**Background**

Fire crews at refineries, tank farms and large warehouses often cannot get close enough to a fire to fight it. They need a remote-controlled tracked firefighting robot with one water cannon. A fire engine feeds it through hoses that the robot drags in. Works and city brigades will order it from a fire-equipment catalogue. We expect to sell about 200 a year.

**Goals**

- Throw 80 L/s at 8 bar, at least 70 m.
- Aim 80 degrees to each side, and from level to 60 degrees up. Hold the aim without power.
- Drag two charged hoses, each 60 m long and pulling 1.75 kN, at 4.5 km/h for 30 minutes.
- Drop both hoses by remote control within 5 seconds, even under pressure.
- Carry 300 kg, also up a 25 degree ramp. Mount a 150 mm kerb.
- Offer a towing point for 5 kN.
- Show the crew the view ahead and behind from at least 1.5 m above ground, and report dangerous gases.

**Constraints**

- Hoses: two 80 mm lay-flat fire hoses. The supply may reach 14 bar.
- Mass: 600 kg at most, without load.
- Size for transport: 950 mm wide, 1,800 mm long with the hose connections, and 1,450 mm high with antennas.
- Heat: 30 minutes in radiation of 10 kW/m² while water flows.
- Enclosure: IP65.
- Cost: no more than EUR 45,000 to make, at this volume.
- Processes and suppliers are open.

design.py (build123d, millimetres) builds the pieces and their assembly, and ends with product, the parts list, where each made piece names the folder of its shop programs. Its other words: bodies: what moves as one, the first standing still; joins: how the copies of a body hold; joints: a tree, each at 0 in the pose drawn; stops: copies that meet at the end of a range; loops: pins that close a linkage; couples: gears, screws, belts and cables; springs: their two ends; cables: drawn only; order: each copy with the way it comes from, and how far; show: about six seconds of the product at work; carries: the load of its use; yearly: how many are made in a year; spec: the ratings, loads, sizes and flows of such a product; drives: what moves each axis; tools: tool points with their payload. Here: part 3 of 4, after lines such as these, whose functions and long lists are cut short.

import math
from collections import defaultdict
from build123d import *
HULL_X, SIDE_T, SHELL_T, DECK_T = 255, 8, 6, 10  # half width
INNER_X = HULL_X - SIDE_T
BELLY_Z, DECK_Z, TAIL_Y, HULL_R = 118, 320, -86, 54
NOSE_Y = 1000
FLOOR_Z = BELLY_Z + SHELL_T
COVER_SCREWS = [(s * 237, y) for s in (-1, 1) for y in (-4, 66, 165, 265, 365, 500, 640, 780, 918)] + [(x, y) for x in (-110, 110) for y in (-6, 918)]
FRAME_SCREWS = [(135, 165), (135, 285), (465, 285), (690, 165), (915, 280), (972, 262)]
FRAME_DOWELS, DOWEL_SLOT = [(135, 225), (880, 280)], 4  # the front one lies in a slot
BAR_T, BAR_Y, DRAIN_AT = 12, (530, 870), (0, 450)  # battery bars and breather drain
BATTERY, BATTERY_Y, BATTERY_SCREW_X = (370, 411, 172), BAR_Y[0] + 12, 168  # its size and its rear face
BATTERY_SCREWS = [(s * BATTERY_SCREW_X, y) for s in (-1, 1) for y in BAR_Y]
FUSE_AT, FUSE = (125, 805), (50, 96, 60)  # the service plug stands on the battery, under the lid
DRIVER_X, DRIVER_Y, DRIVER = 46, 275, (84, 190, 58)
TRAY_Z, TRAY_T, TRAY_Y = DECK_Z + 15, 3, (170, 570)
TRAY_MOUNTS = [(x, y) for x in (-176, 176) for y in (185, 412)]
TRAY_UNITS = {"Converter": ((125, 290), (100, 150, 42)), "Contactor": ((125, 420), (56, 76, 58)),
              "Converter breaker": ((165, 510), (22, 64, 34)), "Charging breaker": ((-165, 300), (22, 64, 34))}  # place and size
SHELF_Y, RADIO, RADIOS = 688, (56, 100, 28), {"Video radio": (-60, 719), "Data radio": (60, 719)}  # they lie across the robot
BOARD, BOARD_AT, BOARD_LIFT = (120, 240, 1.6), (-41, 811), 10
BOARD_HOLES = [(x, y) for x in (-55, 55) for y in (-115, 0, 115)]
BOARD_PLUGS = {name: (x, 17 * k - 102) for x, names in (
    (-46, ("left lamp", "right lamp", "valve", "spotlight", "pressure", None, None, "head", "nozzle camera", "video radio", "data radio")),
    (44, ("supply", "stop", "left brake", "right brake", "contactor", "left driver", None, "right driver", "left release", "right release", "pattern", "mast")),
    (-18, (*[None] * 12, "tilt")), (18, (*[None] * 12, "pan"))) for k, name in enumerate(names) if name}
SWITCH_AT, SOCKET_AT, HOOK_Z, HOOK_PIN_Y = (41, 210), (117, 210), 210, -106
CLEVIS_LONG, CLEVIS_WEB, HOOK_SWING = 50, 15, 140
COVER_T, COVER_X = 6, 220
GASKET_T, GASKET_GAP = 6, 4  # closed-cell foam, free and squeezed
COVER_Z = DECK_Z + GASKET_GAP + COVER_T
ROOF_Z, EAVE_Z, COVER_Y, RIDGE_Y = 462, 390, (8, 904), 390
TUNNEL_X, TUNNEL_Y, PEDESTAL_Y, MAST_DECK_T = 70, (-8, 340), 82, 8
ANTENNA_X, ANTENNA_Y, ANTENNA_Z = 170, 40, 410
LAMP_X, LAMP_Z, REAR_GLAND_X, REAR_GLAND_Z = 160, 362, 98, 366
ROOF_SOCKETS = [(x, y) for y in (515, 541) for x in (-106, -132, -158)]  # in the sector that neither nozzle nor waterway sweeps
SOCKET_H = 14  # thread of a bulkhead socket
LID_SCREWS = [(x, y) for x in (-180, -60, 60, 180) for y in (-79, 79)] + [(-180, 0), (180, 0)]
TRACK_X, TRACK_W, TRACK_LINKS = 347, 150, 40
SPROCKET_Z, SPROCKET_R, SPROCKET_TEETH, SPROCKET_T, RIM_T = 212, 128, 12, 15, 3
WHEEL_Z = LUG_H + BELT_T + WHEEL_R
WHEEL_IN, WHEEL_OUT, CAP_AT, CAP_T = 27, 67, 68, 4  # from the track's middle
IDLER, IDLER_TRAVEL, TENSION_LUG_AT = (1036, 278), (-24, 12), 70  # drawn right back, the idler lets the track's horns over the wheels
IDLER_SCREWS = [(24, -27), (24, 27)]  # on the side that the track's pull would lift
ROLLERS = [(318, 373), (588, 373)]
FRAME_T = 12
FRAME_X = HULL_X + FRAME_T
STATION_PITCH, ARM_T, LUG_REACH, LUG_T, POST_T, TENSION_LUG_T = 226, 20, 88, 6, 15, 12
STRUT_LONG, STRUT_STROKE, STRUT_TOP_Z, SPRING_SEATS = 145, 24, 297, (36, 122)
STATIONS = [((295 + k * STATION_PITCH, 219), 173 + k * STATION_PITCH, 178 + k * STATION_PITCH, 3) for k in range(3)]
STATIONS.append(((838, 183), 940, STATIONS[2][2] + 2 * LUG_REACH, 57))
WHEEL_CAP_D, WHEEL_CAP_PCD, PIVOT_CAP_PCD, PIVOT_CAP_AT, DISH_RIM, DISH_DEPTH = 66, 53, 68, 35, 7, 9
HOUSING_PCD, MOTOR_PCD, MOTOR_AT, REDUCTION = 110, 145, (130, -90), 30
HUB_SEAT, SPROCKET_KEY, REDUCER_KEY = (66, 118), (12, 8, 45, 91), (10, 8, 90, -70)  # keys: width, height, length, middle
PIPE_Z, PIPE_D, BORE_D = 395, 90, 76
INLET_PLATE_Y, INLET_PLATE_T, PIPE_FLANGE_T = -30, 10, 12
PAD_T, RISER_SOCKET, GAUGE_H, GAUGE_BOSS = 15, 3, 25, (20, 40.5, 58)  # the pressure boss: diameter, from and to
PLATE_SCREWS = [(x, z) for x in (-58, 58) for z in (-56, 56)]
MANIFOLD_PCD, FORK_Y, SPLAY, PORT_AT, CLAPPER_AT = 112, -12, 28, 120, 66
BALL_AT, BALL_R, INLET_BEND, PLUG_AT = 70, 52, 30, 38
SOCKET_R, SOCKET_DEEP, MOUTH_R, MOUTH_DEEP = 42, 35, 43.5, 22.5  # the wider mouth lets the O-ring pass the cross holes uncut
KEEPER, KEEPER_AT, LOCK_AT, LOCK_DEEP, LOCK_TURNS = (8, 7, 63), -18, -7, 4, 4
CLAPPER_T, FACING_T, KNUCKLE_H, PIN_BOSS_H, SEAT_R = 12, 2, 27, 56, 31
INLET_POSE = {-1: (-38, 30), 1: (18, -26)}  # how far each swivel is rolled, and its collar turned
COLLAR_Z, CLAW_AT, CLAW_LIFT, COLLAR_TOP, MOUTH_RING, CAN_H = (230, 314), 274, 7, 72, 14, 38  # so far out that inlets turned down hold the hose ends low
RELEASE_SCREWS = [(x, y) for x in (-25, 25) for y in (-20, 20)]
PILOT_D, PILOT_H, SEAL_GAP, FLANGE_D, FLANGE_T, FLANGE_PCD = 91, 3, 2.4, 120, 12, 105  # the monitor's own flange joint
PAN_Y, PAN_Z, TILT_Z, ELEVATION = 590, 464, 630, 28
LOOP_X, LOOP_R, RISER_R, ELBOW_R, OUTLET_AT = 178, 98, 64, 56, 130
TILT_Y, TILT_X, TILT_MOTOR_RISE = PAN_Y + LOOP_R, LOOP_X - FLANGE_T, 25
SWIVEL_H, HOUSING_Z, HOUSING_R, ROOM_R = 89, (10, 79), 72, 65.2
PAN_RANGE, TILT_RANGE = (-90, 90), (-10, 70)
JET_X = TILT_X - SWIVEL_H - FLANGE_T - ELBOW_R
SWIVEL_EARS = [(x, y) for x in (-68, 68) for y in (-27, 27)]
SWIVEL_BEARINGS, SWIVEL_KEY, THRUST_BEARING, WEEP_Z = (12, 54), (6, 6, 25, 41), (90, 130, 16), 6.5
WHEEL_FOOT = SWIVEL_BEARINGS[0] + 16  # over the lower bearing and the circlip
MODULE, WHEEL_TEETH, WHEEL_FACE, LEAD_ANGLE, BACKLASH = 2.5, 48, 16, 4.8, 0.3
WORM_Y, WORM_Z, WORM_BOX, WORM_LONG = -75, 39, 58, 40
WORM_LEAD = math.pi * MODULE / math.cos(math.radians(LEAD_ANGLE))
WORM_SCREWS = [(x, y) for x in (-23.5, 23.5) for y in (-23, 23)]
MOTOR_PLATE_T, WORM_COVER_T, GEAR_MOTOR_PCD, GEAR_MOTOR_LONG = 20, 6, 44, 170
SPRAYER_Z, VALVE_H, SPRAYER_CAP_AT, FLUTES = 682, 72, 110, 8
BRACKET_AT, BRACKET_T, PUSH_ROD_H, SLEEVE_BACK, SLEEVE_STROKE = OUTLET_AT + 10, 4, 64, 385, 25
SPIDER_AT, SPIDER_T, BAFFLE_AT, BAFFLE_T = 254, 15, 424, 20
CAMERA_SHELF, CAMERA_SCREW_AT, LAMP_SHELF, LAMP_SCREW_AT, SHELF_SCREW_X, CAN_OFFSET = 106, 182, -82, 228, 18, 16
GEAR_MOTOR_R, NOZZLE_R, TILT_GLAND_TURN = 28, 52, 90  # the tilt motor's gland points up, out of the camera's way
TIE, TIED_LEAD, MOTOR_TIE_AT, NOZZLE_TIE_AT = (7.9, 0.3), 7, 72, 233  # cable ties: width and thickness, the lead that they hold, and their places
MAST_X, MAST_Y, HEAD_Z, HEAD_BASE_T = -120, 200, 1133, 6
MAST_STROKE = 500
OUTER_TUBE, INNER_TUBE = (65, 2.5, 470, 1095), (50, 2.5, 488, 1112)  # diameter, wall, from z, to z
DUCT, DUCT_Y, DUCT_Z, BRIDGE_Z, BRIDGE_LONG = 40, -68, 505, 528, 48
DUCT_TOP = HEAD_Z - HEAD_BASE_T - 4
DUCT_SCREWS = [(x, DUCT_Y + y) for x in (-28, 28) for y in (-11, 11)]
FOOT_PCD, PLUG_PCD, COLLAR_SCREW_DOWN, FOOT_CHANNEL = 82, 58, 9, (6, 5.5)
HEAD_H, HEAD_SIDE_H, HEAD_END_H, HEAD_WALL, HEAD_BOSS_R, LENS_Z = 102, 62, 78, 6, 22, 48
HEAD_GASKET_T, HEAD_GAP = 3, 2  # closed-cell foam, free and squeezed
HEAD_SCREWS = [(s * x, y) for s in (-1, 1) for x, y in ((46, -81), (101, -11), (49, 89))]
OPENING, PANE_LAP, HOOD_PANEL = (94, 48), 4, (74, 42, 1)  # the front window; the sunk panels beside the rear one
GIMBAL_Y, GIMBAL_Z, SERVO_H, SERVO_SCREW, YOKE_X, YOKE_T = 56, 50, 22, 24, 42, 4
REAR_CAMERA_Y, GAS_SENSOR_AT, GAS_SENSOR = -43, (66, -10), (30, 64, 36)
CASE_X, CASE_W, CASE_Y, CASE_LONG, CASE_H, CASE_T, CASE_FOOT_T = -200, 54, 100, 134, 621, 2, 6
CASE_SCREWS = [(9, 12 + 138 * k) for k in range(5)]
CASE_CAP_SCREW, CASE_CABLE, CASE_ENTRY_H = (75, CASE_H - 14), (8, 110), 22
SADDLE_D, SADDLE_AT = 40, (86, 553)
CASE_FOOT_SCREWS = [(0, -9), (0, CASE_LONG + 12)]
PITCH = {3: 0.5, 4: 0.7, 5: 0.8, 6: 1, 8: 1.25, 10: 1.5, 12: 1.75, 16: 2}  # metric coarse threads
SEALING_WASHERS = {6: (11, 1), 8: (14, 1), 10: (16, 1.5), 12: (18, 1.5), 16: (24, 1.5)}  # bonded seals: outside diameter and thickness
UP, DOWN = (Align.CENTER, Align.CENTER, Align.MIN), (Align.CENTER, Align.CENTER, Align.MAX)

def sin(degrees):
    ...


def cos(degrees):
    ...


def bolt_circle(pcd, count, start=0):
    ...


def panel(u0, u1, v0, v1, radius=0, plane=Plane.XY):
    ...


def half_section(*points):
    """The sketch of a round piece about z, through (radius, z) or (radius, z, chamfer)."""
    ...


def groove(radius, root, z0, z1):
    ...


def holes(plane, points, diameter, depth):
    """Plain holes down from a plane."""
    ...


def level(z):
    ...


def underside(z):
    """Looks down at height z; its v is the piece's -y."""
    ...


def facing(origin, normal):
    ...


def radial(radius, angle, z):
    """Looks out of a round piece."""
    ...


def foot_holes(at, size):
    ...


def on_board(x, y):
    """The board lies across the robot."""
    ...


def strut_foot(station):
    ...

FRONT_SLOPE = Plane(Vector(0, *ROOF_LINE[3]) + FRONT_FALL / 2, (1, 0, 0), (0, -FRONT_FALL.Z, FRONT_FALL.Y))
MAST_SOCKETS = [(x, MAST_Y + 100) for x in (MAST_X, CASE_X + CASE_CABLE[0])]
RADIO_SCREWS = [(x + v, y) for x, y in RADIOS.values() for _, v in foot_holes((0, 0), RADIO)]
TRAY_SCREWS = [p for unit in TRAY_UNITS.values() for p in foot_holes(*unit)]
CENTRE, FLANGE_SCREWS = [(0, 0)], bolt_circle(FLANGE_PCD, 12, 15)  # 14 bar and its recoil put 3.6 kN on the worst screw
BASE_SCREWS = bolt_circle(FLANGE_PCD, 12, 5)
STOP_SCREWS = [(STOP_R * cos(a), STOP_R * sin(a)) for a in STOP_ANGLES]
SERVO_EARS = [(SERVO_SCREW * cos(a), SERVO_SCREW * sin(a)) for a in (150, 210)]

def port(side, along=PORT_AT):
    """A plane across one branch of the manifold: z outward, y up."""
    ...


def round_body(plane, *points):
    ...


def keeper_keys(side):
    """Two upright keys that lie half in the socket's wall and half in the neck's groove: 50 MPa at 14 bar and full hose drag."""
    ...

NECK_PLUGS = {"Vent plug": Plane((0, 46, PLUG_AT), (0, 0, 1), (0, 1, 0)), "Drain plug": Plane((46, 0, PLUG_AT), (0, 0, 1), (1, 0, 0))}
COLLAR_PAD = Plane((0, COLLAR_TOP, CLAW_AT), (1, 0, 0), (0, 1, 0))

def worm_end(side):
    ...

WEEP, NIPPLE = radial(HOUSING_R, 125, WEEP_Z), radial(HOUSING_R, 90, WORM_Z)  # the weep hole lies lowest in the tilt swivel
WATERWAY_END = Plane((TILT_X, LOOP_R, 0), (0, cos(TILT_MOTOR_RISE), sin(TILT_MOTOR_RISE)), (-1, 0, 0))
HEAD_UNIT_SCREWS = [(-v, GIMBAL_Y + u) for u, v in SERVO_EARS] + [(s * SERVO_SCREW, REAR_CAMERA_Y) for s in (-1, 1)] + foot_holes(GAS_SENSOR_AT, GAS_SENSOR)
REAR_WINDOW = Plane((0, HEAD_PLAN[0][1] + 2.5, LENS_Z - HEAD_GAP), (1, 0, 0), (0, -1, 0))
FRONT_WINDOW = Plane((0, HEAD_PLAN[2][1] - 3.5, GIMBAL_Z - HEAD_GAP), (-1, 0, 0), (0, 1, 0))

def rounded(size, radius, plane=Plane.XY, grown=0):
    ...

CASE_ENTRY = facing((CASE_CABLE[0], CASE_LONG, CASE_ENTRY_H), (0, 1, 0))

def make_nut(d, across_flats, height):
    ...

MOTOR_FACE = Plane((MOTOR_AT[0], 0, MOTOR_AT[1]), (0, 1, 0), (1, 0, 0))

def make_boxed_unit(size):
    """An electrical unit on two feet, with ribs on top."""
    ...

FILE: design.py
def make_gear_motor():
    with BuildPart() as motor:
        revolve(half_section((6.1, -4), (16, -4, 0.5), (16, 0), (27, 0, 0.5), *groove(27, 26, 58, 62), (27, 66), (GEAR_MOTOR_R, 66), (GEAR_MOTOR_R, GEAR_MOTOR_LONG, 2),
                             (0, GEAR_MOTOR_LONG), (0, 20), (6.1, 20)), Axis.Z)
        holes(level(10), bolt_circle(GEAR_MOTOR_PCD, 4), 5, 10)
        add(round_body(facing((0, 0, GEAR_MOTOR_LONG - 20), (0, 1, 0)), (0, 24), (7, 24), (7, 33, 1), (0, 33)))
    return motor.part


def make_gear_motor_shaft():
    with BuildPart() as shaft:
        revolve(half_section((0, -16), (6, -16, 0.5), (6, 19.8), (0, 19.8)), Axis.Z)
        with Locations((0, 7, -6), (0, -7, -6)):
            Box(14, 6, 10, align=DOWN, mode=Mode.SUBTRACT)
    return shaft.part


def make_override_cap():
    return round_body(Plane.XY, (9, 1), (15.7, 1, 0.5), (15.7, WORM_COVER_T), (18, WORM_COVER_T), (16, 20, 3), (0, 20), (0, 17), (9, 17))


def make_spray_valve():
    with BuildPart() as valve:
        add(make_nut(20, 32, VALVE_H))
        revolve(half_section((6, -12), (10, -12, 0.8), (10, 0), (12, 0), (12, VALVE_H - 15), (0, VALVE_H - 15), (0, 20), (6, 20)), Axis.Z)
        add(round_body(facing((0, 0, 26), (0, -1, 0)), (0, 10), (15, 10), (15, 45), (24, 45, 2), (24, 104, 3), (6, 104), (6, 114, 1), (0, 114)))
        add(facing((0, -104, 26), (0, -1, 0)).location * make_nut(12, 19, 7))
        add(round_body(facing((0, -86, 26), (0, 0, -1)), (0, 15), (10, 15), (10, 50), (8, 50), (8, 75, 2), (0, 75)))
    return valve.part


PUSH_ROD_TUBE = 186


def make_push_rod_case():
    with BuildPart() as case:
        Cylinder(10, PUSH_ROD_TUBE, align=UP)
        with Locations((0, 22, 96)):
            Cylinder(17, 115, align=UP)
        holes(level(PUSH_ROD_TUBE + 30), CENTRE, 10.2, 110)
        holes(level(12), CENTRE, 4, 12)
    return case.part


def make_push_rod():
    end = SLEEVE_BACK - BRACKET_AT - BRACKET_T
    return round_body(Plane.XY, (0, PUSH_ROD_TUBE - 80), (5, PUSH_ROD_TUBE - 80), (5, end), (2.5, end), (2.5, end - 12), (0, end - 12))


def make_nozzle_camera():
    with BuildPart() as camera:
        add(round_body(Plane((-CAN_OFFSET, 54, 0)), (0, -116), (6, -116), (6, -104), (50, -104, 2), *groove(50, 48, -62, -58), (50, 6), (53, 6), (53, 30, 2), (36, 30), (36, 26), (0, 26)))
        with Locations((0, 14, 0)):
            Box(52, 28, 30)
        holes(Plane.XZ, bolt_circle(2 * SHELF_SCREW_X, 2), 5, 10)
    return camera.part


def make_spotlight():
    with BuildPart() as lamp:
        extrude(panel(-42, 42, -72, 0, 8), 36, both=True)
        extrude(panel(-35, 35, -65, -7, 5, level(36)), -3, mode=Mode.SUBTRACT)
        with Locations((0, -36, -36)):
            Cylinder(9, 20, align=DOWN)
        holes(Plane.XZ.offset(10), bolt_circle(2 * SHELF_SCREW_X, 2), 5, 10)
    return lamp.part


LIFT_CASE = 585


def make_lift_case():
    with BuildPart() as case:
        Cylinder(19, LIFT_CASE, align=UP)
        holes(level(LIFT_CASE), CENTRE, 20.1, MAST_STROKE + 30)
        holes(level(10), bolt_circle(26, 2), 5, 10)
    return case.part


def make_lift_rod():
    start, end = LIFT_CASE - MAST_STROKE - 30, INNER_TUBE[3] - 15 - ROOF_Z - 23
    return round_body(Plane.XY, (0, start), (10, start), (10, end, 1), (4, end), (4, end - 16), (0, end - 16))


def make_servo_case():
    with BuildPart() as case:
        with BuildSketch():
            for ear in SERVO_EARS:
                SlotCenterPoint(Vector(ear) / 2, ear, 11)
        extrude(amount=4)
        Cylinder(18, SERVO_H - 3, align=UP)
        holes(level(SERVO_H), CENTRE, 22.1, 10)
        holes(level(4), SERVO_EARS, 4.5, 4)
    return case.part


def make_servo_output():
    with BuildPart() as disc:
        Cylinder(11, 10, align=DOWN)
        holes(level(0), bolt_circle(14, 2, 90), 3, 8)
    return disc.part


def make_front_camera():
    with BuildPart() as camera:  # a visible and a thermal lens side by side
        Box(40, 40, 32)
        for s in (-1, 1):
            add(round_body(facing((s * 10, 0, 0), (0, 1, 0)), (0, 19), (9, 19), (9, 28), (7, 28), (0, 26)))
        holes(Plane.YZ.offset(20), bolt_circle(14, 2, 90), 3.4, 40)
    return camera.part


def make_rear_camera():
    with BuildPart() as camera:
        Box(60, 14, 4, align=UP)
        Box(36, 14, LENS_Z + 18, align=UP)
        add(round_body(facing((0, 0, LENS_Z), (0, -1, 0)), (0, 6), (16, 6), (16, 34), (12, 34), (0, 31)))
        holes(level(4), bolt_circle(2 * SERVO_SCREW, 2), 4.5, 4)
    return camera.part


def make_gas_sensor():
    with BuildPart() as sensor:  # it breathes through a sinter in its snout
        add(make_boxed_unit(GAS_SENSOR))
        revolve(half_section((0, -HEAD_BASE_T), (7.4, -HEAD_BASE_T), *groove(7.4, 5.1, -5, -1), (7.4, 0), (0, 0)), Axis.Z)
    return sensor.part


def make_rear_glass():
    return round_body(Plane.XY, (0, 17), (27, 17), (27, 22), (0, 22))


def make_front_glass():
    with BuildPart() as glass:
        extrude(rounded(OPENING, 7, grown=PANE_LAP - 0.5), 4)
    return glass.part


# ================================================================ where each copy sits, what carries it, and when it goes in
places, bodies = defaultdict(list), defaultdict(list, hull=[])
joins, joints, stops, loops, couples, springs, drives, order = [], [], [], [], [], [], [], []
X, Y, Z = Vector(1, 0, 0), Vector(0, 1, 0), Vector(0, 0, 1)
SIDES = {-1: "left", 1: "right"}


def point(frame, x=0, y=0, z=0):
    return (frame * Pos(x, y, z)).position


def way(frame, x=0, y=0, z=0):
    return point(frame, x, y, z) - point(frame)


def across(side, x, y=0, z=0):
    """A frame whose z points out to that side and whose x points forward."""
    return Plane((side * x, y, z), Y, side * X).location


def upright(side, x, thickness):
    """Places a plate that is drawn in (y, z), with its outer face at x."""
    return across(1, x - thickness if side > 0 else -x)


def new(piece, place, body="hull"):
    places[piece].append(place)
    bodies[body].append(f"{piece}-{len(places[piece])}")
    return bodies[body][-1]


def put(steps, copies, *moves, **words):
    steps.append({"put": copies, **({"from": moves[0].normalized(), "travel": moves[0].length} if len(moves) == 1 else {"path": moves} if moves else {}), **words})


def fit(steps, piece, place, *moves, body="hull", **joined):
    """One copy, the way that it comes from, and what it is joined to."""
    copy = new(piece, place, body)
    put(steps, [copy], *moves)
    joins.extend([copy, other, kind] for kind, others in joined.items() for other in ([others] if isinstance(others, str) else others))
    return copy


def fit_group(steps, name, own_steps, *moves):
    steps.append({"group": name, "steps": own_steps})
    put(steps, ["@" + name], *moves)


def screws(steps, piece, face, points=CENTRE, body="hull", then=(), singly=False, sealed=False, locked_in=None):
    """Screws whose heads bear on a face. sealed: on bonded seals. locked_in: set in that copy with threadlocker."""
    d, length = map(int, piece.rpartition(" M")[2].split("x"))
    if sealed:
        for p in points:
            fit(steps, f"Sealing washer M{d}", face * Pos(*p), way(face, z=length + 3), *then, body=body)
        face = face * Pos(0, 0, SEALING_WASHERS[d][1])
    copies = [new(piece, face * Pos(*p), body) for p in points]
    for lot in [[copy] for copy in copies] if singly else [copies]:
        put(steps, lot, way(face, z=length + 3), *then)
    joins.extend([copy, locked_in, "glue"] for copy in copies if locked_in)
    return copies


def clinched(steps, piece, place, seats, *moves, body="hull", then=(), **joined):
    """A sheet with self-clinching nuts, which are pressed in before it is fitted."""
    own = []
    sheet = fit(own, piece, place, body=body, **joined)
    for seat in seats:
        fit(own, "Clinch nut", seat, way(seat, z=10), *then, body=body, press=sheet)
    fit_group(steps, f"{sheet} and its nuts", own, *moves)
    return sheet


def cable_tie(piece, place, body, barrel):
    tie = new(piece, place, body)
    put(order, [tie], in_place="tied")
    joins.append([tie, barrel, "tie"])


def bearing(steps, size, place, move, shaft_body, housing_body, **pressed):
    """pressed: the ring that the load travels round, and the copy that it is pressed to. The other ring slides to its place."""
    rings = {"inner": new(f"Bearing {size} inner", place, shaft_body), "outer": new(f"Bearing {size} outer", place, housing_body)}
    put(steps, list(rings.values()), move)
    joins.extend([rings[ring], seat, "press"] for ring, seat in pressed.items())


def joint(name, on, frame, kind="hinge", axis=None, **words):
    joints.append({"name": name, "type": kind, "on": on, "moves": name, "at": point(frame), "axis": axis or way(frame, z=1), **words})
    return name


def build_hull():
    belly = fit(order, "Belly plate", Pos(0, 0, BELLY_Z))
    for y in BAR_Y:
        fit(order, "Battery bar", Pos(0, y, FLOOR_Z), Z * 50, weld=belly)
    fit(order, "Driver pad", Pos(0, DRIVER_Y, FLOOR_Z), Z * 50, weld=belly)
    tail = fit(order, "Tail plate", Pos(0, TAIL_Y, 0), Y * -100, weld=belly)
    nose = fit(order, "Nose plate", Pos(0, NOSE_Y, 0) * Rot(0, 0, 180), Y * 100, weld=belly)
    sides = [fit(order, "Hull side", upright(s, HULL_X, SIDE_T), X * s * 50, weld=[belly, tail, nose]) for s in SIDES]
    fit(order, "Deck", Pos(0, 0, DECK_Z - DECK_T), Z * 50, weld=[tail, nose, *sides])
    fit(order, "Hook block", HOOK, Y * -50, weld=tail)
    fit(order, "Socket boss", on_tail(*SOCKET_AT), Y * -50, weld=tail)
    fit(order, "Breather drain", Pos(*DRAIN_AT, BELLY_Z) * Rot(180, 0, 0), Z * -20)
    for s, side in zip(SIDES, sides):
        for y, z in FRAME_DOWELS:
            fit(order, "Frame dowel", across(s, INNER_X, y, z), X * s * 40, press=side)


def build_drive(s):
    face, out, name = across(s, HULL_X, 0, SPROCKET_Z), X * s, SIDES[s]
    track = joint(f"{name} track", "hull", face, axis=-X)
    motor = face * MOTOR_FACE.location
    rotor = joint(f"{name} rotor", "hull", motor)
    steps = []
    housing = fit(steps, "Output housing", face)
    shaft = new("Output shaft", face, track)
    for place, move in ((face * Pos(0, 0, 32), out * 60), (face * Pos(0, 0, 12) * Rot(180, 0, 0), out * -60)):
        cup, cone = new("Taper bearing cup", place), new("Taper bearing cone", place, track)
        put(steps, [cup, cone], move)
        joins.extend([[cup, housing, "press"], [cone, shaft, "press"]])
    fit(steps, "Shaft seal", face * Pos(0, 0, 63) * Rot(180, 0, 0), out * 30, press=housing)
    put(steps, [shaft], out * 200)
    fit(steps, "Bearing nut", face * Pos(0, 0, -16), out * -125, body=track, glue=shaft)  # threadlocker keeps the bearings' setting
    fit(steps, "O-ring 125", face * Pos(0, 0, SEAL_GAP / 2), out * -140)
    fit(steps, "Reducer key", face * Pos(12.5, 0, REDUCER_KEY[3]), Y * 30, body=track)
    for seat in (face, face * Rot(0, 0, 180)):
        fit(steps, "Sprocket key", seat * Pos(15, 0, SPROCKET_KEY[3]), way(seat, x=30), body=track)
    fit_group(order, f"{name} output", steps, out * 160)
    reducer = [new("Reducer case", face), new("Reducer output", face, track), new("Reducer input", motor, rotor)]
    unit = [new("Traction stator", motor * Rot(0, 0, 90)), new("Traction rotor", motor, rotor), new("Traction brake", motor), new("Traction encoder", motor)]
    steps = []
    put(steps, reducer)
    put(steps, unit, Y * 60)
    screws(steps, "Cap screw M8x25", motor * Pos(0, 0, 12), bolt_circle(MOTOR_PCD, 4, 45), then=[Y * 260])
    fit_group(order, f"{name} geared motor", steps, out * -120, Y * 100, Z * 250)
    screws(order, "Cap screw M10x35", face * Pos(0, 0, 12), bolt_circle(HOUSING_PCD, 4, 45), sealed=True)
    couples.append({"follows": rotor, "drive": track, "ratio": REDUCTION, "between": [reducer[2], reducer[1]], "unit": True})
    drives.append({"joint": track, "by": unit[:2], "rated": 270, "peak": 540, "speed": 600, "brake": True})  # 9.55 N m x 30 x 0.94: both tracks pull 3.9 kN at 5.2 km/h
    return shaft


def wheel_cap(steps, frame, body):
    fit(steps, "Wheel cap", frame * Pos(0, 0, CAP_AT), way(frame, z=30), body=body)
    screws(steps, "Countersunk screw M4x12", frame * Pos(0, 0, CAP_AT + CAP_T), bolt_circle(WHEEL_CAP_PCD, 4), body)


def wheel_disc(steps, frame, body, axle):
    own = []
    disc = fit(own, "Wheel disc", frame, body=body, press=axle)
    tyre_copy = fit(own, "Wheel tyre", frame * Pos(0, 0, (WHEEL_IN + WHEEL_OUT) / 2), way(frame, z=60), body=body, glue=disc)
    fit_group(steps, f"tyred {disc}", own, way(frame, z=60))
    screws(steps, "Cap screw M8x25", frame * Pos(0, 0, 58), body=body, locked_in=axle)
    wheel_cap(steps, frame, body)
    return tyre_copy


def strut_pin(steps, frame, body, open_side):
    pin = fit(steps, "Strut pin", frame, way(frame, z=80), body=body)
    fit(steps, "Circlip 10", frame * Pos(0, 0, -18.55), way(frame, z=-4.5), open_side, body=body, snap=pin)


def build_station(steps, s, number, station):
    name, out, foot = f"{SIDES[s]} {number}", X * s, strut_foot(station)
    pivot, centre, low, high = (across(s, TRACK_X, *p) for p in (station[0], (station[1], WHEEL_Z), foot, (station[2], STRUT_TOP_Z)))
    a, b = math.dist(station[0], foot), math.dist(station[0], (station[2], STRUT_TOP_Z))
    free, bottomed = (math.degrees(math.acos((a * a + b * b - c * c) / (2 * a * b))) for c in (STRUT_LONG, STRUT_LONG - STRUT_STROKE))
    arm = joint(f"arm {name}", "hull", pivot, axis=X if station[1] > station[0][0] else -X, range=[0, free - bottomed])
    wheel = joint(f"wheel {name}", arm, centre, axis=-X)
    stub = fit(steps, "Pivot stub", pivot, out * 30)
    fit(steps, "O-ring 44", pivot * Pos(0, 0, -41), out * 90)
    screws(steps, "Countersunk screw M12x30", across(-s, -HULL_X, *station[0]))
    own = []
    plate = fit(own, "Leading arm" if number == 4 else "Trailing arm", across(1, s * TRACK_X, *station[0]), body=arm)
    hub = fit(own, "Pivot hub", pivot, out * 80, body=arm, press=plate)
    fit(own, "Pivot bush", pivot * Pos(0, 0, 24), out * 50, body=arm, press=hub)
    fit(own, "Pivot bush", pivot * Pos(0, 0, -31) * Rot(180, 0, 0), out * -50, body=arm, press=hub)
    fit(own, "Wheel hub", centre, out * 60, body=arm, press=plate)
    axle = fit(own, "Wheel axle", centre, out * 100, body=wheel)
    for end in (centre, centre * Rot(180, 0, 0)):
        bearing(own, 6004, end * Pos(0, 0, 13), way(end, z=50), wheel, arm, inner=axle)
    strut = Pos(point(low)) * Rot(station[3], 0, 0) * Rot(0, 0, 90)
    damper = joint(f"strut {name}", arm, low, axis=X)
    rod = joint(f"strut rod {name}", damper, strut, "slide", range=[-STRUT_STROKE, 0])
    kind = "Rear strut" if number == 1 else "Strut"
    unit = [new(f"{kind} body", strut, damper), new(f"{kind} rod", strut, rod), new(f"{kind} spring", strut * Pos(0, 0, SPRING_SEATS[0]), damper)]
    wheel_disc(own, centre * Rot(180, 0, 0), wheel, axle)
    fit_group(steps, f"station {name}", own, out * 150)
    put(steps, unit, way(strut, x=45 if number == 4 else -34), out * 100)
    strut_pin(steps, low, damper, way(strut, x=60 if number == 4 else -60, z=40))
    tyre_copy = wheel_disc(steps, centre, wheel, axle)
    fit(steps, "Circlip 30", pivot * Pos(0, 0, 28.25), out * 30, snap=stub)
    fit(steps, "Pivot cap", pivot * Pos(0, 0, PIVOT_CAP_AT), out * 30, body=arm)
    screws(steps, "Countersunk screw M4x12", pivot * Pos(0, 0, PIVOT_CAP_AT + CAP_T), bolt_circle(PIVOT_CAP_PCD, 4), arm)
    strut_pin(steps, high, "hull", Z * 60)
    loops.append({"between": [rod, "hull"], "at": point(high), "axis": X})
    springs.append({"copy": unit[2], "from": [damper, point(strut, z=SPRING_SEATS[0])], "to": [rod, point(strut, z=SPRING_SEATS[1])]})
    stops.append({"joint": arm, "at": free - bottomed, "between": unit[:2]})
    return wheel, tyre_copy


def build_spool(steps, piece, tyre_piece, inboard, name, frame, stub):
    body, out, own = joint(name, "hull", frame, axis=-X), way(frame, z=1), []
    spool = fit(own, piece, frame, body=body)
    tyres = [fit(own, tyre_piece, frame * Pos(0, 0, e * (WHEEL_IN + WHEEL_OUT) / 2), out * e * 60, body=body, glue=spool) for e in (-1, 1)]
    bearing(own, inboard, frame * Pos(0, 0, -WHEEL_OUT), out * -40, "hull", body, outer=spool)
    bearing(own, 6004, frame * Pos(0, 0, 46), out * 40, "hull", body, outer=spool)
    fit_group(steps, f"{name} spool", own, out * 160)
    fit(steps, "Circlip 20", frame * Pos(0, 0, 58.05), out * 30, snap=stub)
    wheel_cap(steps, frame, body)
    return body, tyres[1]


def build_running_gear(s):
    steps, out, name = [], X * s, SIDES[s]
    frame = fit(steps, f"{name.title()} side frame", upright(s, FRAME_X, FRAME_T))
    for number, station in enumerate(STATIONS, 1):
        if number < 4:
            post = fit(steps, "Strut post", Plane((s * TRACK_X, station[2] + LUG_REACH, STRUT_TOP_Z), out, -s * Y).location, out * 40, weld=frame)
        for e in (-1, 1):
            fit(steps, "Strut lug", across(1, s * TRACK_X + e * (ARM_T + LUG_T + 1) / 2, station[2], STRUT_TOP_Z) * Rot(0, 0, 180 * (number == 4)), Z * 80, weld=post)
    tension_lug = Plane((s * HULL_X, IDLER[0] + TENSION_LUG_AT, IDLER[1]), -out, Y).location
    fit(steps, "Tension lug", tension_lug, out * -40, weld=frame)
    wheels = [build_station(steps, s, number, STATIONS[number - 1]) for number in (4, 3, 2, 1)]
    for number, at in enumerate(ROLLERS, 1):
        stub = fit(steps, "Roller stub", across(s, TRACK_X, *at), out * 30)
        screws(steps, "Countersunk screw M12x30", across(-s, -HULL_X, *at))
        wheels.append(build_spool(steps, "Top roller", "Roller tyre", 6205, f"roller {name} {number}", across(s, TRACK_X, *at), stub))
    stub = fit(steps, "Idler stub", across(s, TRACK_X, *IDLER), out * 30)
    fit(steps, "Tension block", across(-s, -HULL_X, *IDLER), out * -50)
    screws(steps, "Cap screw M12x60", across(-s, 30 - HULL_X, *IDLER))
    screws(steps, "Cap screw M10x50", across(-s, 30 - HULL_X, *IDLER), IDLER_SCREWS)
    fit(steps, "Thin nut M12", tension_lug * Pos(15, 0, -TENSION_LUG_T / 2 - 6), out * -50)
    screws(steps, "Hexagon bolt M12x55", tension_lug * Pos(15, 0, TENSION_LUG_T / 2))
    wheels.append(build_spool(steps, "Idler", "Idler tyre", 6007, f"idler {name}", across(s, TRACK_X, *IDLER), stub))
    fit_group(order, f"{name} running gear", steps, out * 100)
    for y, z in FRAME_SCREWS:
        screws(order, "Cap screw M12x20", across(-s, -INNER_X, y, z), then=[out * -160, Y * (BATTERY_Y + 100 - y), Z * 250], sealed=True)
    return wheels


def build_track(s, wheels, shaft):
    out, name = X * s, SIDES[s]
    face, track, own = across(s, HULL_X, 0, SPROCKET_Z), f"{name} track", []
    hub = fit(own, "Sprocket hub", face, body=track, press=shaft)
    sprocket = fit(own, "Sprocket", across(s, TRACK_X, 0, SPROCKET_Z), out * 60, body=track, weld=hub)
    for e in (-1, 1):
        fit(own, "Sprocket rim", across(e * s, e * TRACK_X + SPROCKET_T / 2, 0, SPROCKET_Z), out * e * 60, body=track, weld=sprocket)
    fit_group(order, f"{name} sprocket", own, out * 120)
    fit(order, "End washer", face * Pos(0, 0, HUB_SEAT[1]), out * 30, body=track)
    screws(order, "Hexagon bolt M16x30", face * Pos(0, 0, HUB_SEAT[1] + 5), body=track, locked_in=shaft)
    belt = new("Track", across(1, s * TRACK_X))
    put(order, [belt], in_place="wound")
    couples.extend({"follows": wheel, "drive": track, "between": [tyre_copy, sprocket], "belt": belt} for wheel, tyre_copy in wheels)


def build_electrics():
    shelf = FLOOR_Z + BAR_T
    for s in SIDES:
        fit(order, "Traction driver", Pos(s * DRIVER_X, DRIVER_Y, shelf), Z * 250)
        screws(order, "Cap screw M4x12", Pos(0, 0, shelf + 4), foot_holes((s * DRIVER_X, DRIVER_Y), DRIVER))
    fit(order, "Battery", Pos(0, 0, shelf), Y * -70, Z * 250)
    screws(order, "Cap screw M8x16", Pos(0, 0, shelf + 5), BATTERY_SCREWS)
    fit(order, "Main fuse", Pos(*FUSE_AT, shelf + BATTERY[2]), Z * 80)
    screws(order, "Cap screw M4x10", Pos(0, 0, shelf + BATTERY[2] + 4), foot_holes(FUSE_AT, FUSE))
    fit(order, "Stop switch", on_tail(*SWITCH_AT), Y * -70)
    fit(order, "Lock nut M22", on_tail(*SWITCH_AT) * Pos(0, 0, -SHELL_T - 4), Y * 140, Z * 150)
    fit(order, "Charging socket", on_tail(*SOCKET_AT), Y * -60)
    fit(order, "O-ring 44", on_tail(*SOCKET_AT) * Pos(0, 0, 10), Y * -30)
    fit(order, "Socket cap", on_tail(*SOCKET_AT), Y * -60)
    fit(order, "Rating plate", on_tail(198, 211), Y * -30, glue="Tail plate-1")
    fit(order, "Switch plate", on_tail(SWITCH_AT[0], 239), (X - Y) * 20, glue="Tail plate-1")
    put(order, [new("Tray mount", Pos(*p, DECK_Z)) for p in TRAY_MOUNTS], Z * 30)
    clinched(order, "Tray", Pos(0, 0, TRAY_Z), [Pos(*p, TRAY_Z) * Rot(180, 0, 0) for p in TRAY_SCREWS], Z * 60, then=[Z * -20])
    top = TRAY_Z + TRAY_T
    put(order, [new("Locking nut M6", Pos(*p, top)) for p in TRAY_MOUNTS], Z * 30)
    for piece, (at, size) in TRAY_UNITS.items():
        fit(order, piece, Pos(*at, top), Z * 80)
        screws(order, "Cap screw M4x10", Pos(0, 0, top + 4), foot_holes(at, size))

def build_controls():
    """Board and radios go in through the lid's opening, where every plug and the battery's service plug can be reached."""
    shelf, lid = Pos(*BOARD_AT, COVER_Z) * Rot(0, 0, -90), FRONT_SLOPE.location
    for piece, at in RADIOS.items():
        fit(order, piece, Pos(*at, COVER_Z) * Rot(0, 0, 90), Z * 45, Y * 80, Z * 100)
    screws(order, "Cap screw M4x10", Pos(0, 0, COVER_Z + 4), RADIO_SCREWS, then=[Z * 40, Y * 80, Z * 100])
    put(order, [new("Board standoff", shelf * Pos(*p)) for p in BOARD_HOLES], Z * 150)
    fit(order, "Control board", shelf * Pos(0, 0, BOARD_LIFT), Z * 150)
    screws(order, "Cap screw M3x6", shelf * Pos(0, 0, BOARD_LIFT + BOARD[2]), BOARD_HOLES, then=[Z * 140])
    fit(order, "Lid gasket", lid * Pos(0, 0, (GASKET_GAP - GASKET_T) / 2), way(lid, z=40))
    put(order, [new("Gasket stop M6", lid * Pos(*p)) for p in LID_SCREWS], way(lid, z=20))
    fit(order, "Service lid", lid * Pos(0, 0, GASKET_GAP), way(lid, z=40))
    screws(order, "Cap screw M6x20", lid * Pos(0, 0, GASKET_GAP + COVER_T), LID_SCREWS, sealed=True)


def build_hook():
    body, steps = joint("hook", "hull", HOOK, range=[-3, HOOK_SWING], holds_by=["Wave washer-1", "Hook clevis-1"]), []
    clevis = fit(steps, "Hook clevis", HOOK, body=body)
    fit(steps, "Tow hook", HOOK * Plane(X * -CLEVIS_LONG, -X, Y).location, X * -40, body=body)
    fit(steps, "Locking nut M12", HOOK * across(1, CLEVIS_WEB - CLEVIS_LONG), X * 50, body=body)
    fit_group(order, "hook and clevis", steps, Y * -60)
    for turn in (0, 180):
        fit(order, "Wave washer", HOOK * Rot(turn, 0, 0) * Pos(0, 0, 23.45), Y * -40)
    fit(order, "Hook pin", HOOK, Z * 80)
    fit(order, "Locking nut M10", HOOK * underside(-30.3).location, Z * -20)
    stops.append({"joint": body, "at": HOOK_SWING, "between": [clevis, "Hook block-1"]})
    screws(order, "Set screw M8x8", HOOK * Plane.XZ.offset(14).location)


def swivel_base(steps, frame, body, turning, screw):
    fit(steps, "O-ring 85", frame * Pos(0, 0, -PILOT_H - SEAL_GAP / 2), way(frame, z=20), body=body)
    base = fit(steps, "Swivel base", frame, way(frame, z=20), body=body)
    screws(steps, screw, frame * Pos(0, 0, 5), BASE_SCREWS, body)
    bearing(steps, 61818, frame * Pos(0, 0, SWIVEL_BEARINGS[0]), way(frame, z=20), turning, body, outer=base)
    fit(steps, "O-ring 125", frame * Pos(0, 0, 15), way(frame, z=20), body=body)


def swivel_cartridge(steps, name, on, frame, axis, travel, gland_turn=0):
    """Stacks spigot, housing, bearings, worm gear and motor under the casting that they turn."""
    body, down, along = joint(name, on, frame, axis=axis, range=travel), way(frame, z=-1), way(frame, x=1)
    sense = round(axis.dot(-down))
    clock = -max(sense * end for end in travel)  # the lug points along x at one end of the travel
    turned = frame * Rot(0, 0, clock)
    fit(steps, "O-ring 85", frame * Pos(0, 0, SWIVEL_H + PILOT_H + SEAL_GAP / 2), down * 30, body=body)
    spigot = fit(steps, "Swivel spigot", turned, down * 30, body=body)
    screws(steps, "Cap screw M5x16", turned * underside(SWIVEL_H - 4).location, FLANGE_SCREWS, body)
    fit(steps, "O-ring 91", frame * Pos(0, 0, SWIVEL_BEARINGS[1] + THRUST_BEARING[2] + 4.5), down * 90, body=body)
    own, top = [], frame * Pos(0, 0, HOUSING_Z[1])
    far_stop, spare = STOP_SCREWS[1:][::sense]
    housing = fit(own, "Swivel housing", frame, body=on)
    bearing(own, 9016, frame * Pos(0, 0, SWIVEL_BEARINGS[1]), down * 90, body, on, outer=housing)
    heads = screws(own, "Cap screw M8x10", top, [far_stop, STOP_SCREWS[0]][::sense], on)
    screws(own, "Set screw M8x8", top, [spare], on, locked_in=housing)  # plugs the hole of the other swivel's stop
    fit(own, "Grease nipple", frame * NIPPLE.location, way(frame, y=20), body=on)
    fit_group(steps, f"{name} housing", own, down * 100)
    stops.extend({"joint": name, "at": end, "between": [spigot, head]} for end, head in zip(travel, heads))
    for seat in (turned, turned * Rot(0, 0, 180)):
        fit(steps, "Wheel key", seat * Pos(41.5, 0, SWIVEL_KEY[3]), way(seat, x=7), down * 80, body=body)
    wheel = fit(steps, "Worm wheel", turned, down * 80, body=body)
    fit(steps, "Circlip 90", frame * Pos(0, 0, WHEEL_FOOT - 3), down * 40, body=body, snap=spigot)
    fit(steps, "O-ring 85", frame * Pos(0, 0, 6.5), down * 30, body=body)
    centre = frame * worm_end(1).offset(-WORM_BOX).location
    shaft = joint(f"{name} worm", on, centre)
    phase = Rot(0, 0, -WHEEL_TEETH * clock % 360)
    worm = new("Worm", centre * phase, shaft)
    put(steps, [worm], along * 150, lead=WORM_LEAD, at=point(centre))
    near, far = (frame * worm_end(e).location for e in (1, -1))
    for end in (near, far):
        bearing(steps, 6004, end * Pos(0, 0, -12), way(end, z=40), shaft, on, inner=worm)
    cover = fit(steps, "Worm cover", far, along * -30, body=on)
    screws(steps, "Cap screw M5x16", far * Pos(0, 0, WORM_COVER_T), WORM_SCREWS, on)
    fit(steps, "Override cap", far, along * -30, body=on, press=cover)
    own, face = [], near * Pos(0, 0, MOTOR_PLATE_T)
    motor = [new("Gear motor", face * Rot(0, 0, gland_turn), on), new("Gear motor shaft", face * phase, shaft)]
    put(own, motor)
    fit(own, "Motor plate", near, along * -30, body=on)
    screws(own, "Cap screw M5x16", near * underside(12).location, bolt_circle(GEAR_MOTOR_PCD, 4), on)
    fit_group(steps, f"{name} motor", own, along * 40)
    screws(steps, "Cap screw M5x30", face, WORM_SCREWS, on)
    couples.append({"follows": shaft, "drive": name, "ratio": -WHEEL_TEETH * sense, "between": [worm, wheel]})
    drives.append({"joint": name, "by": motor, "rated": 150, "peak": 240, "speed": 7.5})  # 8 N m x 48 x 0.4


def build_nozzle(steps):
    tilt, ahead, up = "tilt", way(JET, z=1), way(JET, y=1)
    fit(steps, "O-ring 85", JET * Pos(0, 0, OUTLET_AT - PILOT_H - SEAL_GAP / 2), ahead * 30, body=tilt)
    fit(steps, "Nozzle barrel", JET, ahead * 30, body=tilt)
    pattern, own = joint("pattern", tilt, JET, "slide", range=[0, SLEEVE_STROKE]), []
    fit(own, "Nozzle bracket", JET * Pos(0, 0, BRACKET_AT), body=tilt)
    unit = [new("Push rod case", PUSH_ROD, tilt), new("Push rod", PUSH_ROD, pattern)]
    put(own, unit, ahead * 100)
    screws(own, "Countersunk screw M4x12", PUSH_ROD * underside(-BRACKET_T).location, body=tilt)
    for piece, place, e in (("Nozzle camera", NOZZLE_CAMERA, 1), ("Spotlight", SPOTLIGHT, -1)):
        fit(own, piece, place, up * e * 40, body=tilt)
        screws(own, "Cap screw M5x12", place * Rot(90 * e, 0, 0) * Pos(0, 0, BRACKET_T), bolt_circle(2 * SHELF_SCREW_X, 2), tilt)
    fit_group(steps, "camera bracket", own, ahead * 260)
    screws(steps, "Cap screw M5x25", JET * Pos(0, 0, BRACKET_AT + BRACKET_T), FLANGE_SCREWS, tilt)
    fit(steps, "O-ring 85", JET * Pos(0, 0, 226), ahead * 200, body=tilt)
    own = []
    fit(own, "Baffle spider", JET * Pos(0, 0, SPIDER_AT), body=tilt)
    stem = fit(own, "Baffle stem", JET * Pos(0, 0, SPIDER_AT + SPIDER_T), ahead * 30, body=tilt)
    screws(own, "Cap screw M10x35", JET * underside(SPIDER_AT).location, body=tilt, locked_in=stem)
    fit(own, "Nozzle body", JET, ahead * 220, body=tilt)
    fit(own, "Baffle", JET * Pos(0, 0, BAFFLE_AT), ahead * 40, body=tilt)
    screws(own, "Cap screw M10x35", JET * Pos(0, 0, BAFFLE_AT + BAFFLE_T), body=tilt, locked_in=stem)
    fit(own, "O-ring 91", JET * Pos(0, 0, 394), ahead * 70, body=tilt)
    fit_group(steps, "nozzle", own, ahead * 200)
    fit(steps, "Pattern sleeve", JET, ahead * 120, body=pattern)
    screws(steps, "Cap screw M5x25", JET * Pos(0, PUSH_ROD_H, SLEEVE_BACK + 17), body=pattern)
    drives.append({"joint": pattern, "by": unit, "rated": 500, "peak": 700, "speed": 5})


def build_cover():
    steps = []
    flange = fit(steps, "Cover flange", Pos(0, 0, COVER_Z - COVER_T))
    roof = fit(steps, "Cover roof", Pos(), Z * 50, weld=flange)
    sides = [fit(steps, "Cover side", upright(s, COVER_X, COVER_T), X * s * 50, weld=[flange, roof]) for s in SIDES]
    pad = fit(steps, "Monitor pad", PAN, Z * 50, weld=roof)
    own = []
    pipe = fit(own, "Feed pipe", Plane((0, PAN_Y, PIPE_Z), Z, -Y).location)
    riser = fit(own, "Riser pipe", Plane((0, PAN_Y, PIPE_Z), -Y, Z).location, Z * 50, weld=pipe)
    fit(own, "Pressure boss", GAUGE, Y * 30, weld=riser)
    joins.append([riser, pad, "weld"])
    fit_group(steps, "feed", own, Z * -10, Y * -700)
    end = fit(steps, "Pipe flange", Plane((0, TUNNEL_Y[0], PIPE_Z), X, -Y).location, Y * -30, weld=[pipe, flange])
    walls = [fit(steps, "Tunnel wall", upright(s, TUNNEL_X, COVER_T), Z * 150, weld=[roof, end]) for s in SIDES]
    back = fit(steps, "Pedestal back", Plane.XZ.offset(-PEDESTAL_Y - COVER_T).location, Z * 80, weld=[roof, walls[0]])
    side = fit(steps, "Pedestal side", upright(-1, COVER_X, COVER_T), Z * 80, weld=[sides[0], back])
    fit(steps, "Mast deck", Pos(0, 0, ROOF_Z - MAST_DECK_T), Z * 50, weld=[*walls, back, side, end, roof, sides[0]])
    for s in SIDES:
        fit(steps, "Antenna boss", Pos(s * ANTENNA_X, ANTENNA_Y, ANTENNA_Z), Z * 50, weld=roof)
    fit(steps, "Pressure transmitter", GAUGE, Y * 130, Z * 80)
    for points, wall in ((ROOF_SOCKETS, COVER_T), (MAST_SOCKETS, MAST_DECK_T)):
        put(steps, [new("Bulkhead socket", Pos(*p, ROOF_Z - wall)) for p in points], Z * -150)
        put(steps, [new("Lock nut M16", Pos(*p, ROOF_Z)) for p in points], Z * 30)
    for s in SIDES:
        lamp = Pos(s * LAMP_X, LAMP_Y, LAMP_Z)
        fit(steps, "Sealing washer M16", Plane((s * LAMP_X, COVER_Y[0], LAMP_Z), X, -Y).location, Y * -60)
        put(steps, [new("Warning lamp", lamp), new("Lamp lens", lamp * Pos(0, 0, 36))], Y * -60)
        fit(steps, "Lock nut M16", Plane((s * LAMP_X, COVER_Y[0] + COVER_T, LAMP_Z), X, Y).location, Y * 30, Z * -80)
    swivel_base(steps, PAN, "hull", "pan", "Cap screw M5x12")
    own = []
    fit(own, "Waterway", WATERWAY, body="pan")
    swivel_base(own, TILT, "pan", "tilt", "Cap screw M5x16")
    swivel_cartridge(own, "pan", "hull", PAN, Z, list(PAN_RANGE))
    fit_group(steps, "pan cartridge", own, Z * 60)
    screws(steps, "Cap screw M8x40", PAN * underside(-PAD_T).location, SWIVEL_EARS, sealed=True)
    fit(order, "Cover gasket", Pos(0, 0, DECK_Z + (GASKET_GAP - GASKET_T) / 2), Z * 150)
    put(order, [new("Gasket stop M8", Pos(*p, DECK_Z)) for p in COVER_SCREWS], Z * 150)
    fit_group(order, "cover", steps, Z * 150)
    screws(order, "Cap screw M8x20", Pos(0, 0, COVER_Z), COVER_SCREWS, singly=True, sealed=True)
    put(order, [new("Cable gland", Plane((s * REAR_GLAND_X, COVER_Y[0], REAR_GLAND_Z), X, -Y).location) for s in SIDES], Y * -40)


def build_monitor():
    steps = []
    fit(steps, "Outlet elbow", JET, body="tilt")
    swivel_cartridge(steps, "tilt", "pan", TILT, X, [end - ELEVATION for end in TILT_RANGE], TILT_GLAND_TURN)  # beyond 15 degrees of pan the controller stops it at -5, where the spotlight clears the tracks
    fit_group(order, "tilt cartridge", steps, X * -26, Y * 200)
    screws(order, "Cap screw M8x25", TILT * underside(0).location, SWIVEL_EARS, "pan", singly=True)
    build_nozzle(order)
    valve = fit(order, "Spray valve", SPRAYER, Z * 100, body="pan", glue="Waterway-1")  # these three threads are set in pipe sealant
    sprayer = fit(order, "Sprayer body", SPRAYER * Pos(0, 0, VALVE_H), Z * 40, body="pan", glue=valve)
    fit(order, "Sprayer cap", SPRAYER * Pos(0, 0, VALVE_H + SPRAYER_CAP_AT), Z * 40, body="pan", glue=sprayer)


def inlet_frames(s):
    """The manifold's port, the neck in it, and the barrel on the neck."""
    mouth = MANIFOLD * port(s).location
    neck = mouth * Rot(0, 0, INLET_POSE[s][0])
    return mouth, neck, neck * Pos(0, 0, BALL_AT) * Rot(INLET_BEND, 0, 0) * Rot(0, 0, INLET_POSE[s][1])


def build_inlets():
    steps, pin, plate = [], MANIFOLD * Pos(0, FORK_Y - CLAPPER_AT, 0), MANIFOLD * Rot(-90, 0, 0)
    manifold = fit(steps, "Manifold", MANIFOLD)
    clapper = joint("clapper", "hull", pin, range=[SPLAY - 90.4, 90.4 - SPLAY], holds_by="load", slack=True)
    own, middle = [], pin * Pos(0, CLAPPER_AT * sin(SPLAY), 0)
    flap = fit(own, "Clapper", middle * across(1, 0), body=clapper)
    for s in SIDES:
        fit(own, "Clapper facing", middle * across(s, CLAPPER_T / 2), X * s * 20, body=clapper, glue=flap)
    fit_group(steps, "faced clapper", own, Y * 130)
    fit(steps, "Clapper pin", pin, Z * -120)
    fit(steps, "Clapper spacer", pin, Z * -40)
    joins.append([*screws(steps, "Set screw M10x12", pin * underside(-PIN_BOSS_H).location), manifold, "glue"])  # a plug, set in thread sealant
    fit(steps, "Inlet plate", plate, Y * 30)
    screws(steps, "Countersunk screw M6x20", plate * Pos(0, 0, INLET_PLATE_T), bolt_circle(MANIFOLD_PCD, 6, 30))
    fit(steps, "O-ring 85", plate * Pos(0, 0, INLET_PLATE_T - SEAL_GAP / 2), Y * 30)
    fit_group(order, "inlet manifold", steps, Y * -60)
    for s in SIDES:
        screws(order, "Cap screw M8x20", plate * Rot(180, 0, 0), [p for p in PLATE_SCREWS if p[0] * s > 0], then=[X * s * 55, Z * 200])
    for s, name in SIDES.items():
        mouth, neck, barrel = inlet_frames(s)
        steps, out, pad = [], way(barrel, z=1), barrel * COLLAR_PAD.location
        inlet, lock, release, hose = (f"{name} {word}" for word in ("inlet", "lock", "release", "hose"))
        ball = fit(steps, "Inlet neck", neck, body=inlet)
        fit(steps, "Inlet barrel", barrel, out * 80, body=inlet, weld=ball)
        for piece, seat in NECK_PLUGS.items():
            fit(steps, piece, neck * seat.location, way(neck * seat.location, z=40), body=inlet)
        fit(steps, "Swivel ring", neck, way(neck, z=-60), body=inlet)
        fit(steps, "O-ring 79", neck * Pos(0, 0, -28), way(neck, z=-30), body=inlet)
        fit(steps, "O-ring 82", barrel * Pos(0, 0, COLLAR_Z[0] + 2), out * 40, body=inlet)
        fit(steps, "Lip gasket", barrel * Pos(0, 0, COLLAR_Z[0] + 18), out * 40, body=inlet)
        fit(steps, "Release collar", barrel, out * 40, body=inlet)
        own, unit = [], [new("Release actuator", pad, inlet), new("Release plunger", pad, release)]
        put(own, unit)
        claw = fit(own, "Release claw", barrel * Pos(0, 0, CLAW_AT), way(pad, z=-30), body=release)
        fit_group(steps, f"{name} claw", own, way(pad, z=70))
        screws(steps, "Cap screw M4x12", pad * Pos(0, 0, 6), RELEASE_SCREWS, inlet)
        fit_group(order, f"{name} inlet pipe", steps, way(mouth, z=60))
        for key in keeper_keys(s):
            fit(order, "Keeper key", MANIFOLD * key.location, Z * 100, press=manifold)
        seat = mouth * radial(MOUTH_R - LOCK_DEEP + 12, -90, LOCK_AT).location
        screw, = screws(order, "Set screw M8x12", seat, body=lock, then=[Z * -30])
        spigot = fit(order, "Hose spigot", barrel, out * 100, body=hose)
        joint(lock, "hull", seat, "screw", pitch=PITCH[8], range=[0, 360 * 12], comes_out=True)
        joint(inlet, "hull", mouth, after={lock: 360 * LOCK_TURNS}, holds_by=[screw, ball])  # it is set, without pressure, to the way that the hose will lie
        joint(release, inlet, pad, "slide", range=[0, CLAW_LIFT])
        joint(hose, inlet, barrel, "slide", range=[0, 80], after={release: CLAW_LIFT}, comes_out=True, holds_by=[claw, spigot])
        order[-1]["aside"] = {copy: way(pad, z=CLAW_LIFT) for copy in (claw, unit[1])}
        drives.append({"joint": release, "by": unit, "rated": 2500, "peak": 3500, "speed": 2})  # the claw rubs with 2 x 0.2 x (hose drag + thrust): 2 kN at 8 bar, 3 kN at 14


def build_mast():
    foot, steps, own = Pos(MAST_X, MAST_Y, ROOF_Z), [], []
    mast = joint("mast", "hull", foot, "slide", range=[0, MAST_STROKE])
    base = fit(steps, "Column foot", foot)
    fit(steps, "Outer tube", Pos(MAST_X, MAST_Y, OUTER_TUBE[2]), Z * 40, weld=base)
    unit = [new("Lift case", foot * Pos(0, 0, 23)), new("Lift rod", foot * Pos(0, 0, 23), mast)]
    put(steps, unit, Z * 650)
    screws(steps, "Countersunk screw M5x30", foot * underside(0).location, bolt_circle(26, 2))
    collar, low = Pos(MAST_X, MAST_Y, OUTER_TUBE[3]), Pos(MAST_X, MAST_Y, INNER_TUBE[2])
    tube = fit(own, "Inner tube", low, body=mast)
    fit(own, "Column plug", Pos(MAST_X, MAST_Y, INNER_TUBE[3]), Z * 40, body=mast, weld=tube)
    wiper = []
    fit(wiper, "Guide collar", collar)
    fit(wiper, "O-ring 49.5", collar * Pos(0, 0, 8), Z * 30)
    fit_group(own, "collar and wiper", wiper, Z * -650)
    fit(own, "Guide ring", low, Z * -50, body=mast, glue=tube)
    fit_group(steps, "inner column", own, Z * 650)
    for s in SIDES:
        screws(steps, "Button screw M4x8", collar * across(s, 38, 0, -COLLAR_SCREW_DOWN))
    screws(steps, "Cap screw M8x25", Pos(MAST_X, MAST_Y, INNER_TUBE[3] - 2), body=mast)
    fit_group(order, "column", steps, Z * 50)
    screws(order, "Cap screw M6x16", foot * Pos(0, 0, 8), bolt_circle(FOOT_PCD, 4, 45), singly=True)
    drives.append({"joint": mast, "by": unit, "rated": 500, "peak": 750, "speed": 20})

    steps, duct = [], Pos(MAST_X, MAST_Y + DUCT_Y, 0)
    tube = fit(steps, "Cable duct", duct * Pos(0, 0, DUCT_Z), body=mast)
    fit(steps, "Duct bridge", duct * across(-1, DUCT / 2, 0, BRIDGE_Z), X * -30, body=mast, weld=tube)
    fit(steps, "Duct flange", duct * Pos(0, 0, DUCT_TOP), Z * 30, body=mast, weld=tube)
    own = []
    fit(own, "Head base", HEAD, body=mast)
    fit(own, "Cable gland", HEAD * Pos(0, DUCT_Y, -HEAD_BASE_T) * Rot(180, 0, 0), Z * -30, body=mast)
    fit_group(steps, "head base and gland", own, Z * 40)
    screws(steps, "Button screw M4x10", Pos(MAST_X, MAST_Y, DUCT_TOP) * Rot(0, 180, 0), DUCT_SCREWS, mast)
    fit_group(order, "duct and head base", steps, Z * 50)
    screws(order, "Countersunk screw M6x20", HEAD, bolt_circle(PLUG_PCD, 4, 45), mast)


def servo(steps, name, on, frame, axis, travel, screw):
    body = joint(name, on, frame, axis=axis, range=travel)
    unit = [new("Servo case", frame, on), new("Servo output", frame * Pos(0, 0, SERVO_H), body)]
    put(steps, unit, way(frame, z=40))
    screws(steps, screw, frame * Pos(0, 0, 4), SERVO_EARS, on)
    drives.append({"joint": name, "by": unit, "rated": 1, "peak": 2, "speed": 60})
    return body


def build_head():
    gimbal = HEAD * Pos(0, GIMBAL_Y, 0)
    pan = servo(order, "camera pan", "mast", gimbal * Rot(0, 0, 90), Z, [-30, 30], "Cap screw M4x10")
    fit(order, "Camera yoke", gimbal * Pos(0, 0, SERVO_H), Z * 40, body=pan)
    screws(order, "Cap screw M3x10", gimbal * Pos(0, 0, SERVO_H + YOKE_T), bolt_circle(14, 2), pan)
    tilt = servo(order, "camera tilt", pan, gimbal * across(1, -YOKE_X, 0, GIMBAL_Z), X, [-20, 20], "Cap screw M4x8")
    fit(order, "Front camera", gimbal * Pos(0, 0, GIMBAL_Z), X * 40, body=tilt)
    screws(order, "Cap screw M3x45", gimbal * across(1, 20, 0, GIMBAL_Z), bolt_circle(14, 2, 90), tilt)
    fit(order, "Rear camera", HEAD * Pos(0, REAR_CAMERA_Y, 0), Z * 80, body="mast")
    steps = []
    fit(steps, "Gas sensor", HEAD * Pos(*GAS_SENSOR_AT), body="mast")
    fit(steps, "O-ring 10", HEAD * Pos(*GAS_SENSOR_AT, -3), Z * -20, body="mast")
    fit_group(order, "gas sensor and seal", steps, Z * 80)
    screws(order, "Cap screw M4x10", HEAD * Pos(0, 0, 4), HEAD_UNIT_SCREWS[2:], "mast")
    fit(order, "Head gasket", HEAD * Pos(0, 0, (HEAD_GAP - HEAD_GASKET_T) / 2), Z * 120, body="mast")
    put(order, [new("Gasket stop M4", HEAD * Pos(*p), "mast") for p in HEAD_SCREWS], Z * 20)
    steps, rim = [], HEAD * Pos(0, 0, HEAD_GAP)
    hood = fit(steps, "Head hood", rim, body="mast")
    bezel = fit(steps, "Bezel", rim * REAR_WINDOW.location, Y * -30, body="mast", glue=hood)
    fit(steps, "Rear glass", rim * REAR_WINDOW.location, Y * -30, body="mast", glue=bezel)
    fit(steps, "Front glass", rim * FRONT_WINDOW.location, Y * 30, body="mast", glue=hood)
    fit_group(order, "hood", steps, Z * 120)
    screws(order, "Button screw M4x16", HEAD * Pos(0, 0, -HEAD_BASE_T) * Rot(0, 180, 0), HEAD_SCREWS, "mast")


def build_cable_case():
    steps, case = [], Pos(CASE_X, CASE_Y, ROOF_Z + CASE_FOOT_T)
    foot = fit(steps, "Case foot", case * Pos(0, 0, -CASE_FOOT_T))
    front = fit(steps, "Case front", case, Z * 30, weld=foot)
    inside = CASE_W / 2 - CASE_T
    for s, piece in ((-1, "Case side"), (1, "Case slotted side")):
        wall = clinched(steps, piece, case * upright(s, CASE_W / 2, CASE_T), [case * across(-s, -inside, *CASE_CAP_SCREW)], X * s * 30, weld=[foot, front])
        if s < 0:
            fit(steps, "Cable saddle", case * across(1, -inside, *SADDLE_AT), X * 60, weld=wall)
    fit(steps, "Grommet", case * CASE_ENTRY.location, Y * 20, press=front)
    clinched(steps, "Case back", case, [case * across(-s, CASE_T - inside, *p) for s in SIDES for p in CASE_SCREWS], Y * -40, then=[Y * 30])
    fit(steps, "Case cap", case * Pos(0, 0, CASE_H), Z * 50)
    for s in SIDES:
        screws(steps, "Button screw M4x8", case * across(s, CASE_W / 2), [(y, s * z) for y, z in CASE_SCREWS])
        screws(steps, "Button screw M4x8", case * across(s, CASE_W / 2 + CASE_T, *CASE_CAP_SCREW))
    fit_group(order, "cable case", steps, X * -100)
    screws(order, "Cap screw M5x12", case, CASE_FOOT_SCREWS)


def build_antennas_and_plugs():
    put(order, [new("Cable plug", Pos(*p, ROOF_Z - COVER_T + SOCKET_H)) for p in ROOF_SOCKETS], Z * 30)
    put(order, [new("Angle plug", Pos(*p, ROOF_Z - MAST_DECK_T + SOCKET_H)) for p in MAST_SOCKETS], Z * 30)
    cable_tie("Motor cable tie", MOTOR_TIE, "pan", "Gear motor-2")
    cable_tie("Nozzle cable tie", NOZZLE_TIE, "tilt", "Nozzle body-1")
    for s, kind in ((-1, "Video"), (1, "Data")):
        foot = Pos(s * ANTENNA_X, ANTENNA_Y, ANTENNA_Z)
        put(order, [new(f"{kind} antenna base", foot), new(f"{kind} whip", foot)], Z * 30)


def on_tail(x, z):
    return Plane((x, TAIL_Y, z), X, -Y).location


HOOK, MANIFOLD, HEAD = Pos(0, HOOK_PIN_Y, HOOK_Z), Pos(0, INLET_PLATE_Y, PIPE_Z), Pos(MAST_X, MAST_Y, HEAD_Z)
PAN, WATERWAY, SPRAYER = Pos(0, PAN_Y, PAN_Z), Pos(0, PAN_Y, TILT_Z), Pos(LOOP_X, PAN_Y - LOOP_R, SPRAYER_Z)
GAUGE, LAMP_Y = Plane((0, PAN_Y + GAUGE_BOSS[2], PIPE_Z + GAUGE_H), X, Y).location, COVER_Y[0] - SEALING_WASHERS[16][1] - 24
TILT = WATERWAY * WATERWAY_END.location
JET = Plane((JET_X, TILT_Y, TILT_Z), -X, (0, cos(ELEVATION), sin(ELEVATION))).location
PUSH_ROD, NOZZLE_CAMERA, SPOTLIGHT = JET * Pos(0, PUSH_ROD_H, BRACKET_AT + BRACKET_T), JET * Pos(0, CAMERA_SHELF, CAMERA_SCREW_AT), JET * Pos(0, LAMP_SHELF, LAMP_SCREW_AT)
MOTOR_TIE = TILT * worm_end(1).location * Pos(0, 0, MOTOR_PLATE_T + MOTOR_TIE_AT) * Rot(0, 0, TILT_GLAND_TURN)
NOZZLE_TIE = JET * Pos(0, 0, NOZZLE_TIE_AT) * Rot(0, 0, -90)

build_hull()
for hand in SIDES:
    free_wheels = build_running_gear(hand)
    build_track(hand, free_wheels, build_drive(hand))
build_electrics()
build_hook()
build_cover()
build_controls()
build_monitor()
build_inlets()
build_mast()
build_head()
build_cable_case()
build_antennas_and_plugs()

# Supply rails
#   64 V, 240 A peak: battery + -> service plug with the main fuse -> contactor -> both traction drivers (120 A peak each) -> battery -; single cores of 25 mm2.
#   24 V, 30 A: main fuse -> 15 A breaker -> converter -> control board, which has a 20 A fuse, a fuse for each branch, and makes 5 V and 3.3 V for its logic.
#   charging, 30 A: socket -> 32 A breaker -> the battery's charging port.
# Loads and their drivers; every thin cable has both leads and its signal cores in one sheath
#   traction motors, 52 A rated: phase cable 3 x 10 mm2 and encoder cable from their drivers, which hang on the board's CAN bus and lose 40 to 100 W each into the belly
#   pan and tilt motors (3 A, 5 A peak), with their drives and absolute encoders built in: CAN and a 7.5 A fuse each from the board
#   pattern rod (0.7 A), mast (1.7 A), hose releases (1.3 A each): one H-bridge each on the board
#   brakes (1.3 A each), contactor coil, spray valve, spotlight, warning lamps: low-side switches on the board
#   tail switch: at stop it breaks the 24 V of the contactor's coil, the brakes and all small motors, and radios and cameras stay on; at off its second pole shuts the converter down
#   radios, nozzle camera and pressure transmitter: 24 V and signals from the board; servos, cameras and gas sensor in the head: one loom through case and duct
# Recoil guard: from the riser's pressure, the monitor's angles and the board's inclinometer the controller keeps the tipping moment under 80 % of the righting one.
#   On level ground the jet may go right down at up to 3.5 bar; it is held or raised to 16 degrees at 6 bar, 26 at 8 and 40 at 14.
cables = []
BRAID, SHEATH, POWER = "stainless steel", "black rubber", "orange rubber"


def lead(d, finish, *route):
    """A cable along straight runs with rounded corners. A body's name in the route carries the points after it."""
    body, corners, through = "hull", [], []
    for item in route:
        if isinstance(item, str):
            body = item
        else:
            corners.append((body, Vector(item)))
    runs = [b[1] - a[1] for a, b in zip(corners, corners[1:])]
    turns = [0, *[math.tan(math.radians(a.get_angle(b)) / 2) + 1e-6 for a, b in zip(runs, runs[1:])], 0]
    room = [0.98 * run.length / (a + b + 1e-6) for run, a, b in zip(runs, turns, turns[1:])]
    for k, (body, at) in enumerate(corners):
        tangent = turns[k] * min(*room[max(k - 1, 0):k + 1], (12 if finish == BRAID else 5) * d)
        through += [[body, at + runs[i].normalized() * e * tangent, runs[i].normalized()] for i, e in ((k - 1, -1), (k, 1)) if 0 <= i < len(runs)]
    cables.append({"d": d, "finish": finish, "through": through})


def plug(name):
    """From a socket of the control board up, and aft over the sockets behind it."""
    x, y = on_board(*BOARD_PLUGS[name])
    z = 379 - BOARD_PLUGS[name][0] / 4
    return (x, y, COVER_Z + BOARD_LIFT + BOARD[2]), (x, y, z), (x, 725, z)
